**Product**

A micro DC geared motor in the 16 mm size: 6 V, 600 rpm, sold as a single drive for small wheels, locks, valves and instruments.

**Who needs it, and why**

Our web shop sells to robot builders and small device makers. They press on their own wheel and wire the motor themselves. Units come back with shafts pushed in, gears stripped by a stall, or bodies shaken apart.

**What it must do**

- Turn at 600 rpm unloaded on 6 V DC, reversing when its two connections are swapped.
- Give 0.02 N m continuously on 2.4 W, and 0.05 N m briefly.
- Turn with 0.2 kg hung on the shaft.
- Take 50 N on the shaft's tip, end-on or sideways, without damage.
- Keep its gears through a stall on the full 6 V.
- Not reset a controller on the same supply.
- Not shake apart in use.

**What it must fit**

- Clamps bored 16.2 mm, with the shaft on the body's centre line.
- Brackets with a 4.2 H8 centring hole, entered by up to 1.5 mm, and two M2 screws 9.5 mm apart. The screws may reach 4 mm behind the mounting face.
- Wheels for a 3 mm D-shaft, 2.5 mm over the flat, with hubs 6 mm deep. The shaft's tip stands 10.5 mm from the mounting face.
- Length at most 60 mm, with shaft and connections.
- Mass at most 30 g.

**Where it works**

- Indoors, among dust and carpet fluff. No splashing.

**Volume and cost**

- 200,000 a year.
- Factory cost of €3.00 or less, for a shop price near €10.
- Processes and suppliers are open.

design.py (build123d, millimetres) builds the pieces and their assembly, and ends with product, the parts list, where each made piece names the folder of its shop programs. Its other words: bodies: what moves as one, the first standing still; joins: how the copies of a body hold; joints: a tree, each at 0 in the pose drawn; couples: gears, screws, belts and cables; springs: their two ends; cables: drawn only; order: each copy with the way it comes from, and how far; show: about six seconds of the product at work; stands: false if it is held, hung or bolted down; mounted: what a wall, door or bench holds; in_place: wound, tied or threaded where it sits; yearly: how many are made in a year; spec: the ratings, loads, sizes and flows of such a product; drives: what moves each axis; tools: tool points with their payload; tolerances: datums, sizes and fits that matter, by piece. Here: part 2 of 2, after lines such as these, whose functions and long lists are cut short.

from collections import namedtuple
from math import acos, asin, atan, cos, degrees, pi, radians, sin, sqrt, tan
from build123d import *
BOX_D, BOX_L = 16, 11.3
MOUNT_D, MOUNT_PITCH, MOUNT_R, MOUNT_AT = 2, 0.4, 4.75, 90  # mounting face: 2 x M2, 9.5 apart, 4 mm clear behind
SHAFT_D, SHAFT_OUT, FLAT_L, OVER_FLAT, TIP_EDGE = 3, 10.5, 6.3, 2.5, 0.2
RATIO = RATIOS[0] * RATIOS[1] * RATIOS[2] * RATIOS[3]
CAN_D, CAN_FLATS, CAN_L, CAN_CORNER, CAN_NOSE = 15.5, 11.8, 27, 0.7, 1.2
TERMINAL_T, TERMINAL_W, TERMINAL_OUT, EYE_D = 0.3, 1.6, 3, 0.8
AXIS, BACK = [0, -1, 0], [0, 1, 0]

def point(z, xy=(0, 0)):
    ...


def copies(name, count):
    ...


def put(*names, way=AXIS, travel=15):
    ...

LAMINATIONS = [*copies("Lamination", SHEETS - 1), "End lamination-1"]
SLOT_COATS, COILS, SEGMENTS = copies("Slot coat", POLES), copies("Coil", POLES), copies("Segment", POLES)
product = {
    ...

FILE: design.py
    "order": [
        {"group": "commutator", "steps": [
            {"put": ["Commutator hub-1"]},
            *[put(name, way=BACK) for name in SEGMENTS], put("Retaining ring-1", way=BACK), put("Varistor-1", way=BACK)]},
        {"group": "core", "steps": [
            {"put": LAMINATIONS[:1]}, *[put(name, travel=2) for name in LAMINATIONS[1:]],  # stacked in the stamping die
            *[{"put": [name], "in_place": "poured"} for name in SLOT_COATS]]},
        {"group": "rotor", "steps": [
            {"put": ["Rotor shaft-1"]},
            put("@core", travel=25),  # in one stroke, to the press tool's stop
            put("Core insulator-1"), put("Core insulator-2", way=BACK), put("@commutator", way=BACK),
            *[{"put": [name], "in_place": "wound"} for name in COILS],  # after the soldering the commutator is skimmed true
            put("Thrust washer-1"), put("Thrust washer-2", way=BACK)]},
        *[{"group": f"brush {k}", "steps": [
            {"put": [f"Terminal-{k}"]},
            put(f"Brush leaf-{k}", way=[-side, 0, 0], travel=3), put(f"Carbon brush-{k}", way=[0, 0, -side], travel=2)]} for k, side in ((1, 1), (2, -1))],
        {"group": "brush gear", "steps": [{"put": ["Brush holder-1"]}, put("@brush 1"), put("@brush 2")]},
        {"group": "end plate", "steps": [{"put": ["End plate-1"]}, put("Motor bush-2")]},
        {"group": "frame", "steps": [{"put": ["Rear plate-1"]}, put(*copies("Post", 2))]},
        {"group": "motor", "steps": [
            {"put": ["Can-1"]},
            put("Motor bush-1", way=BACK, travel=30),
            put(*copies("Magnet", 2), way=BACK, travel=30),
            put("Magnet spring-1", way=BACK, travel=30),
            put("@rotor", way=BACK, travel=35),
            put("@brush gear", way=BACK),  # a thimble through the holder's centre hole spreads the brushes meanwhile
            put("@end plate", way=BACK),
            put("Motor pinion-1"),  # to the shoulder, with the shaft's rear end on an anvil
            put("@frame"),
            put(*copies("Motor screw", 2))]},  # to 0.06 N m: 190 N each, a third of what strips a neck
        {"group": "output", "steps": [{"put": ["Output shaft-1"]}, put("Output wheel-1", way=BACK)]},
        # The gearbox is built on its front plate, face down, so that each gear drops on an axle that stands already.
        {"put": ["Front plate-1"]},
        put("Output bush-1", way=BACK), put(*copies("Gear pin", 2)),
        put("@output", way=BACK, travel=25), put("Third gear-1", way=BACK), put("Second gear-1", way=BACK),
        put("Short spacer-2", "Long spacer-1", *copies("Post collar", 2), way=BACK),
        put("Middle plate-1", way=BACK), put("First gear-1", way=BACK), put("Short spacer-1", way=BACK),
        put("Sleeve-1", way=BACK),  # teeth, pins, pilot and bush have had a light PTFE grease
        put("@motor", way=BACK),  # the posts lead by 5 mm and clock it; the shaft is turned until the pinion meshes
        put(*copies("Face screw", 2)),
    ],
    "show": [{"move": {"output": 720}, "seconds": 3.5, "steady": True}, {"move": {"output": 360}, "seconds": 2.5}],
    "stands": False,
    "mounted": ["Front plate-1"],
    "spec": {"grams": 27,
             "size": [BOX_D, SHAFT_OUT + BOX_L + CAN_L + TERMINAL_OUT, BOX_D], "volts": 6, "watts": 2.4,
             # Of the rated 0.4 A, the bare motor idles on 0.05; the rest gives 1.55 N mm at the pinion.
             "work": [{"drive": "rotor", "by": "motor", "out": "output", "travel": round(360 / RATIO, 1), "newtons": 20, "rated": 1.55}],
             "mates": [["Front plate-1", "M2"], ["Front plate-1", f"holes {2 * MOUNT_R}"]],
             "loads": [{"joint": "output", "newton_metres": 0.12},
                       {"on": "Output shaft-1", "newtons": 50, "way": [0, 0, -1], "at": point(BOX_L + SHAFT_OUT)},  # a hand's push on the tip
                       {"on": "Output shaft-1", "newtons": 50, "way": BACK, "at": point(BOX_L + SHAFT_OUT)},  # a wheel is pushed on
                       {"on": "Output shaft-1", "newtons": 2, "way": [0, 0, -1], "at": point(BOX_L + SHAFT_OUT - FLAT_L / 2)}]},
}
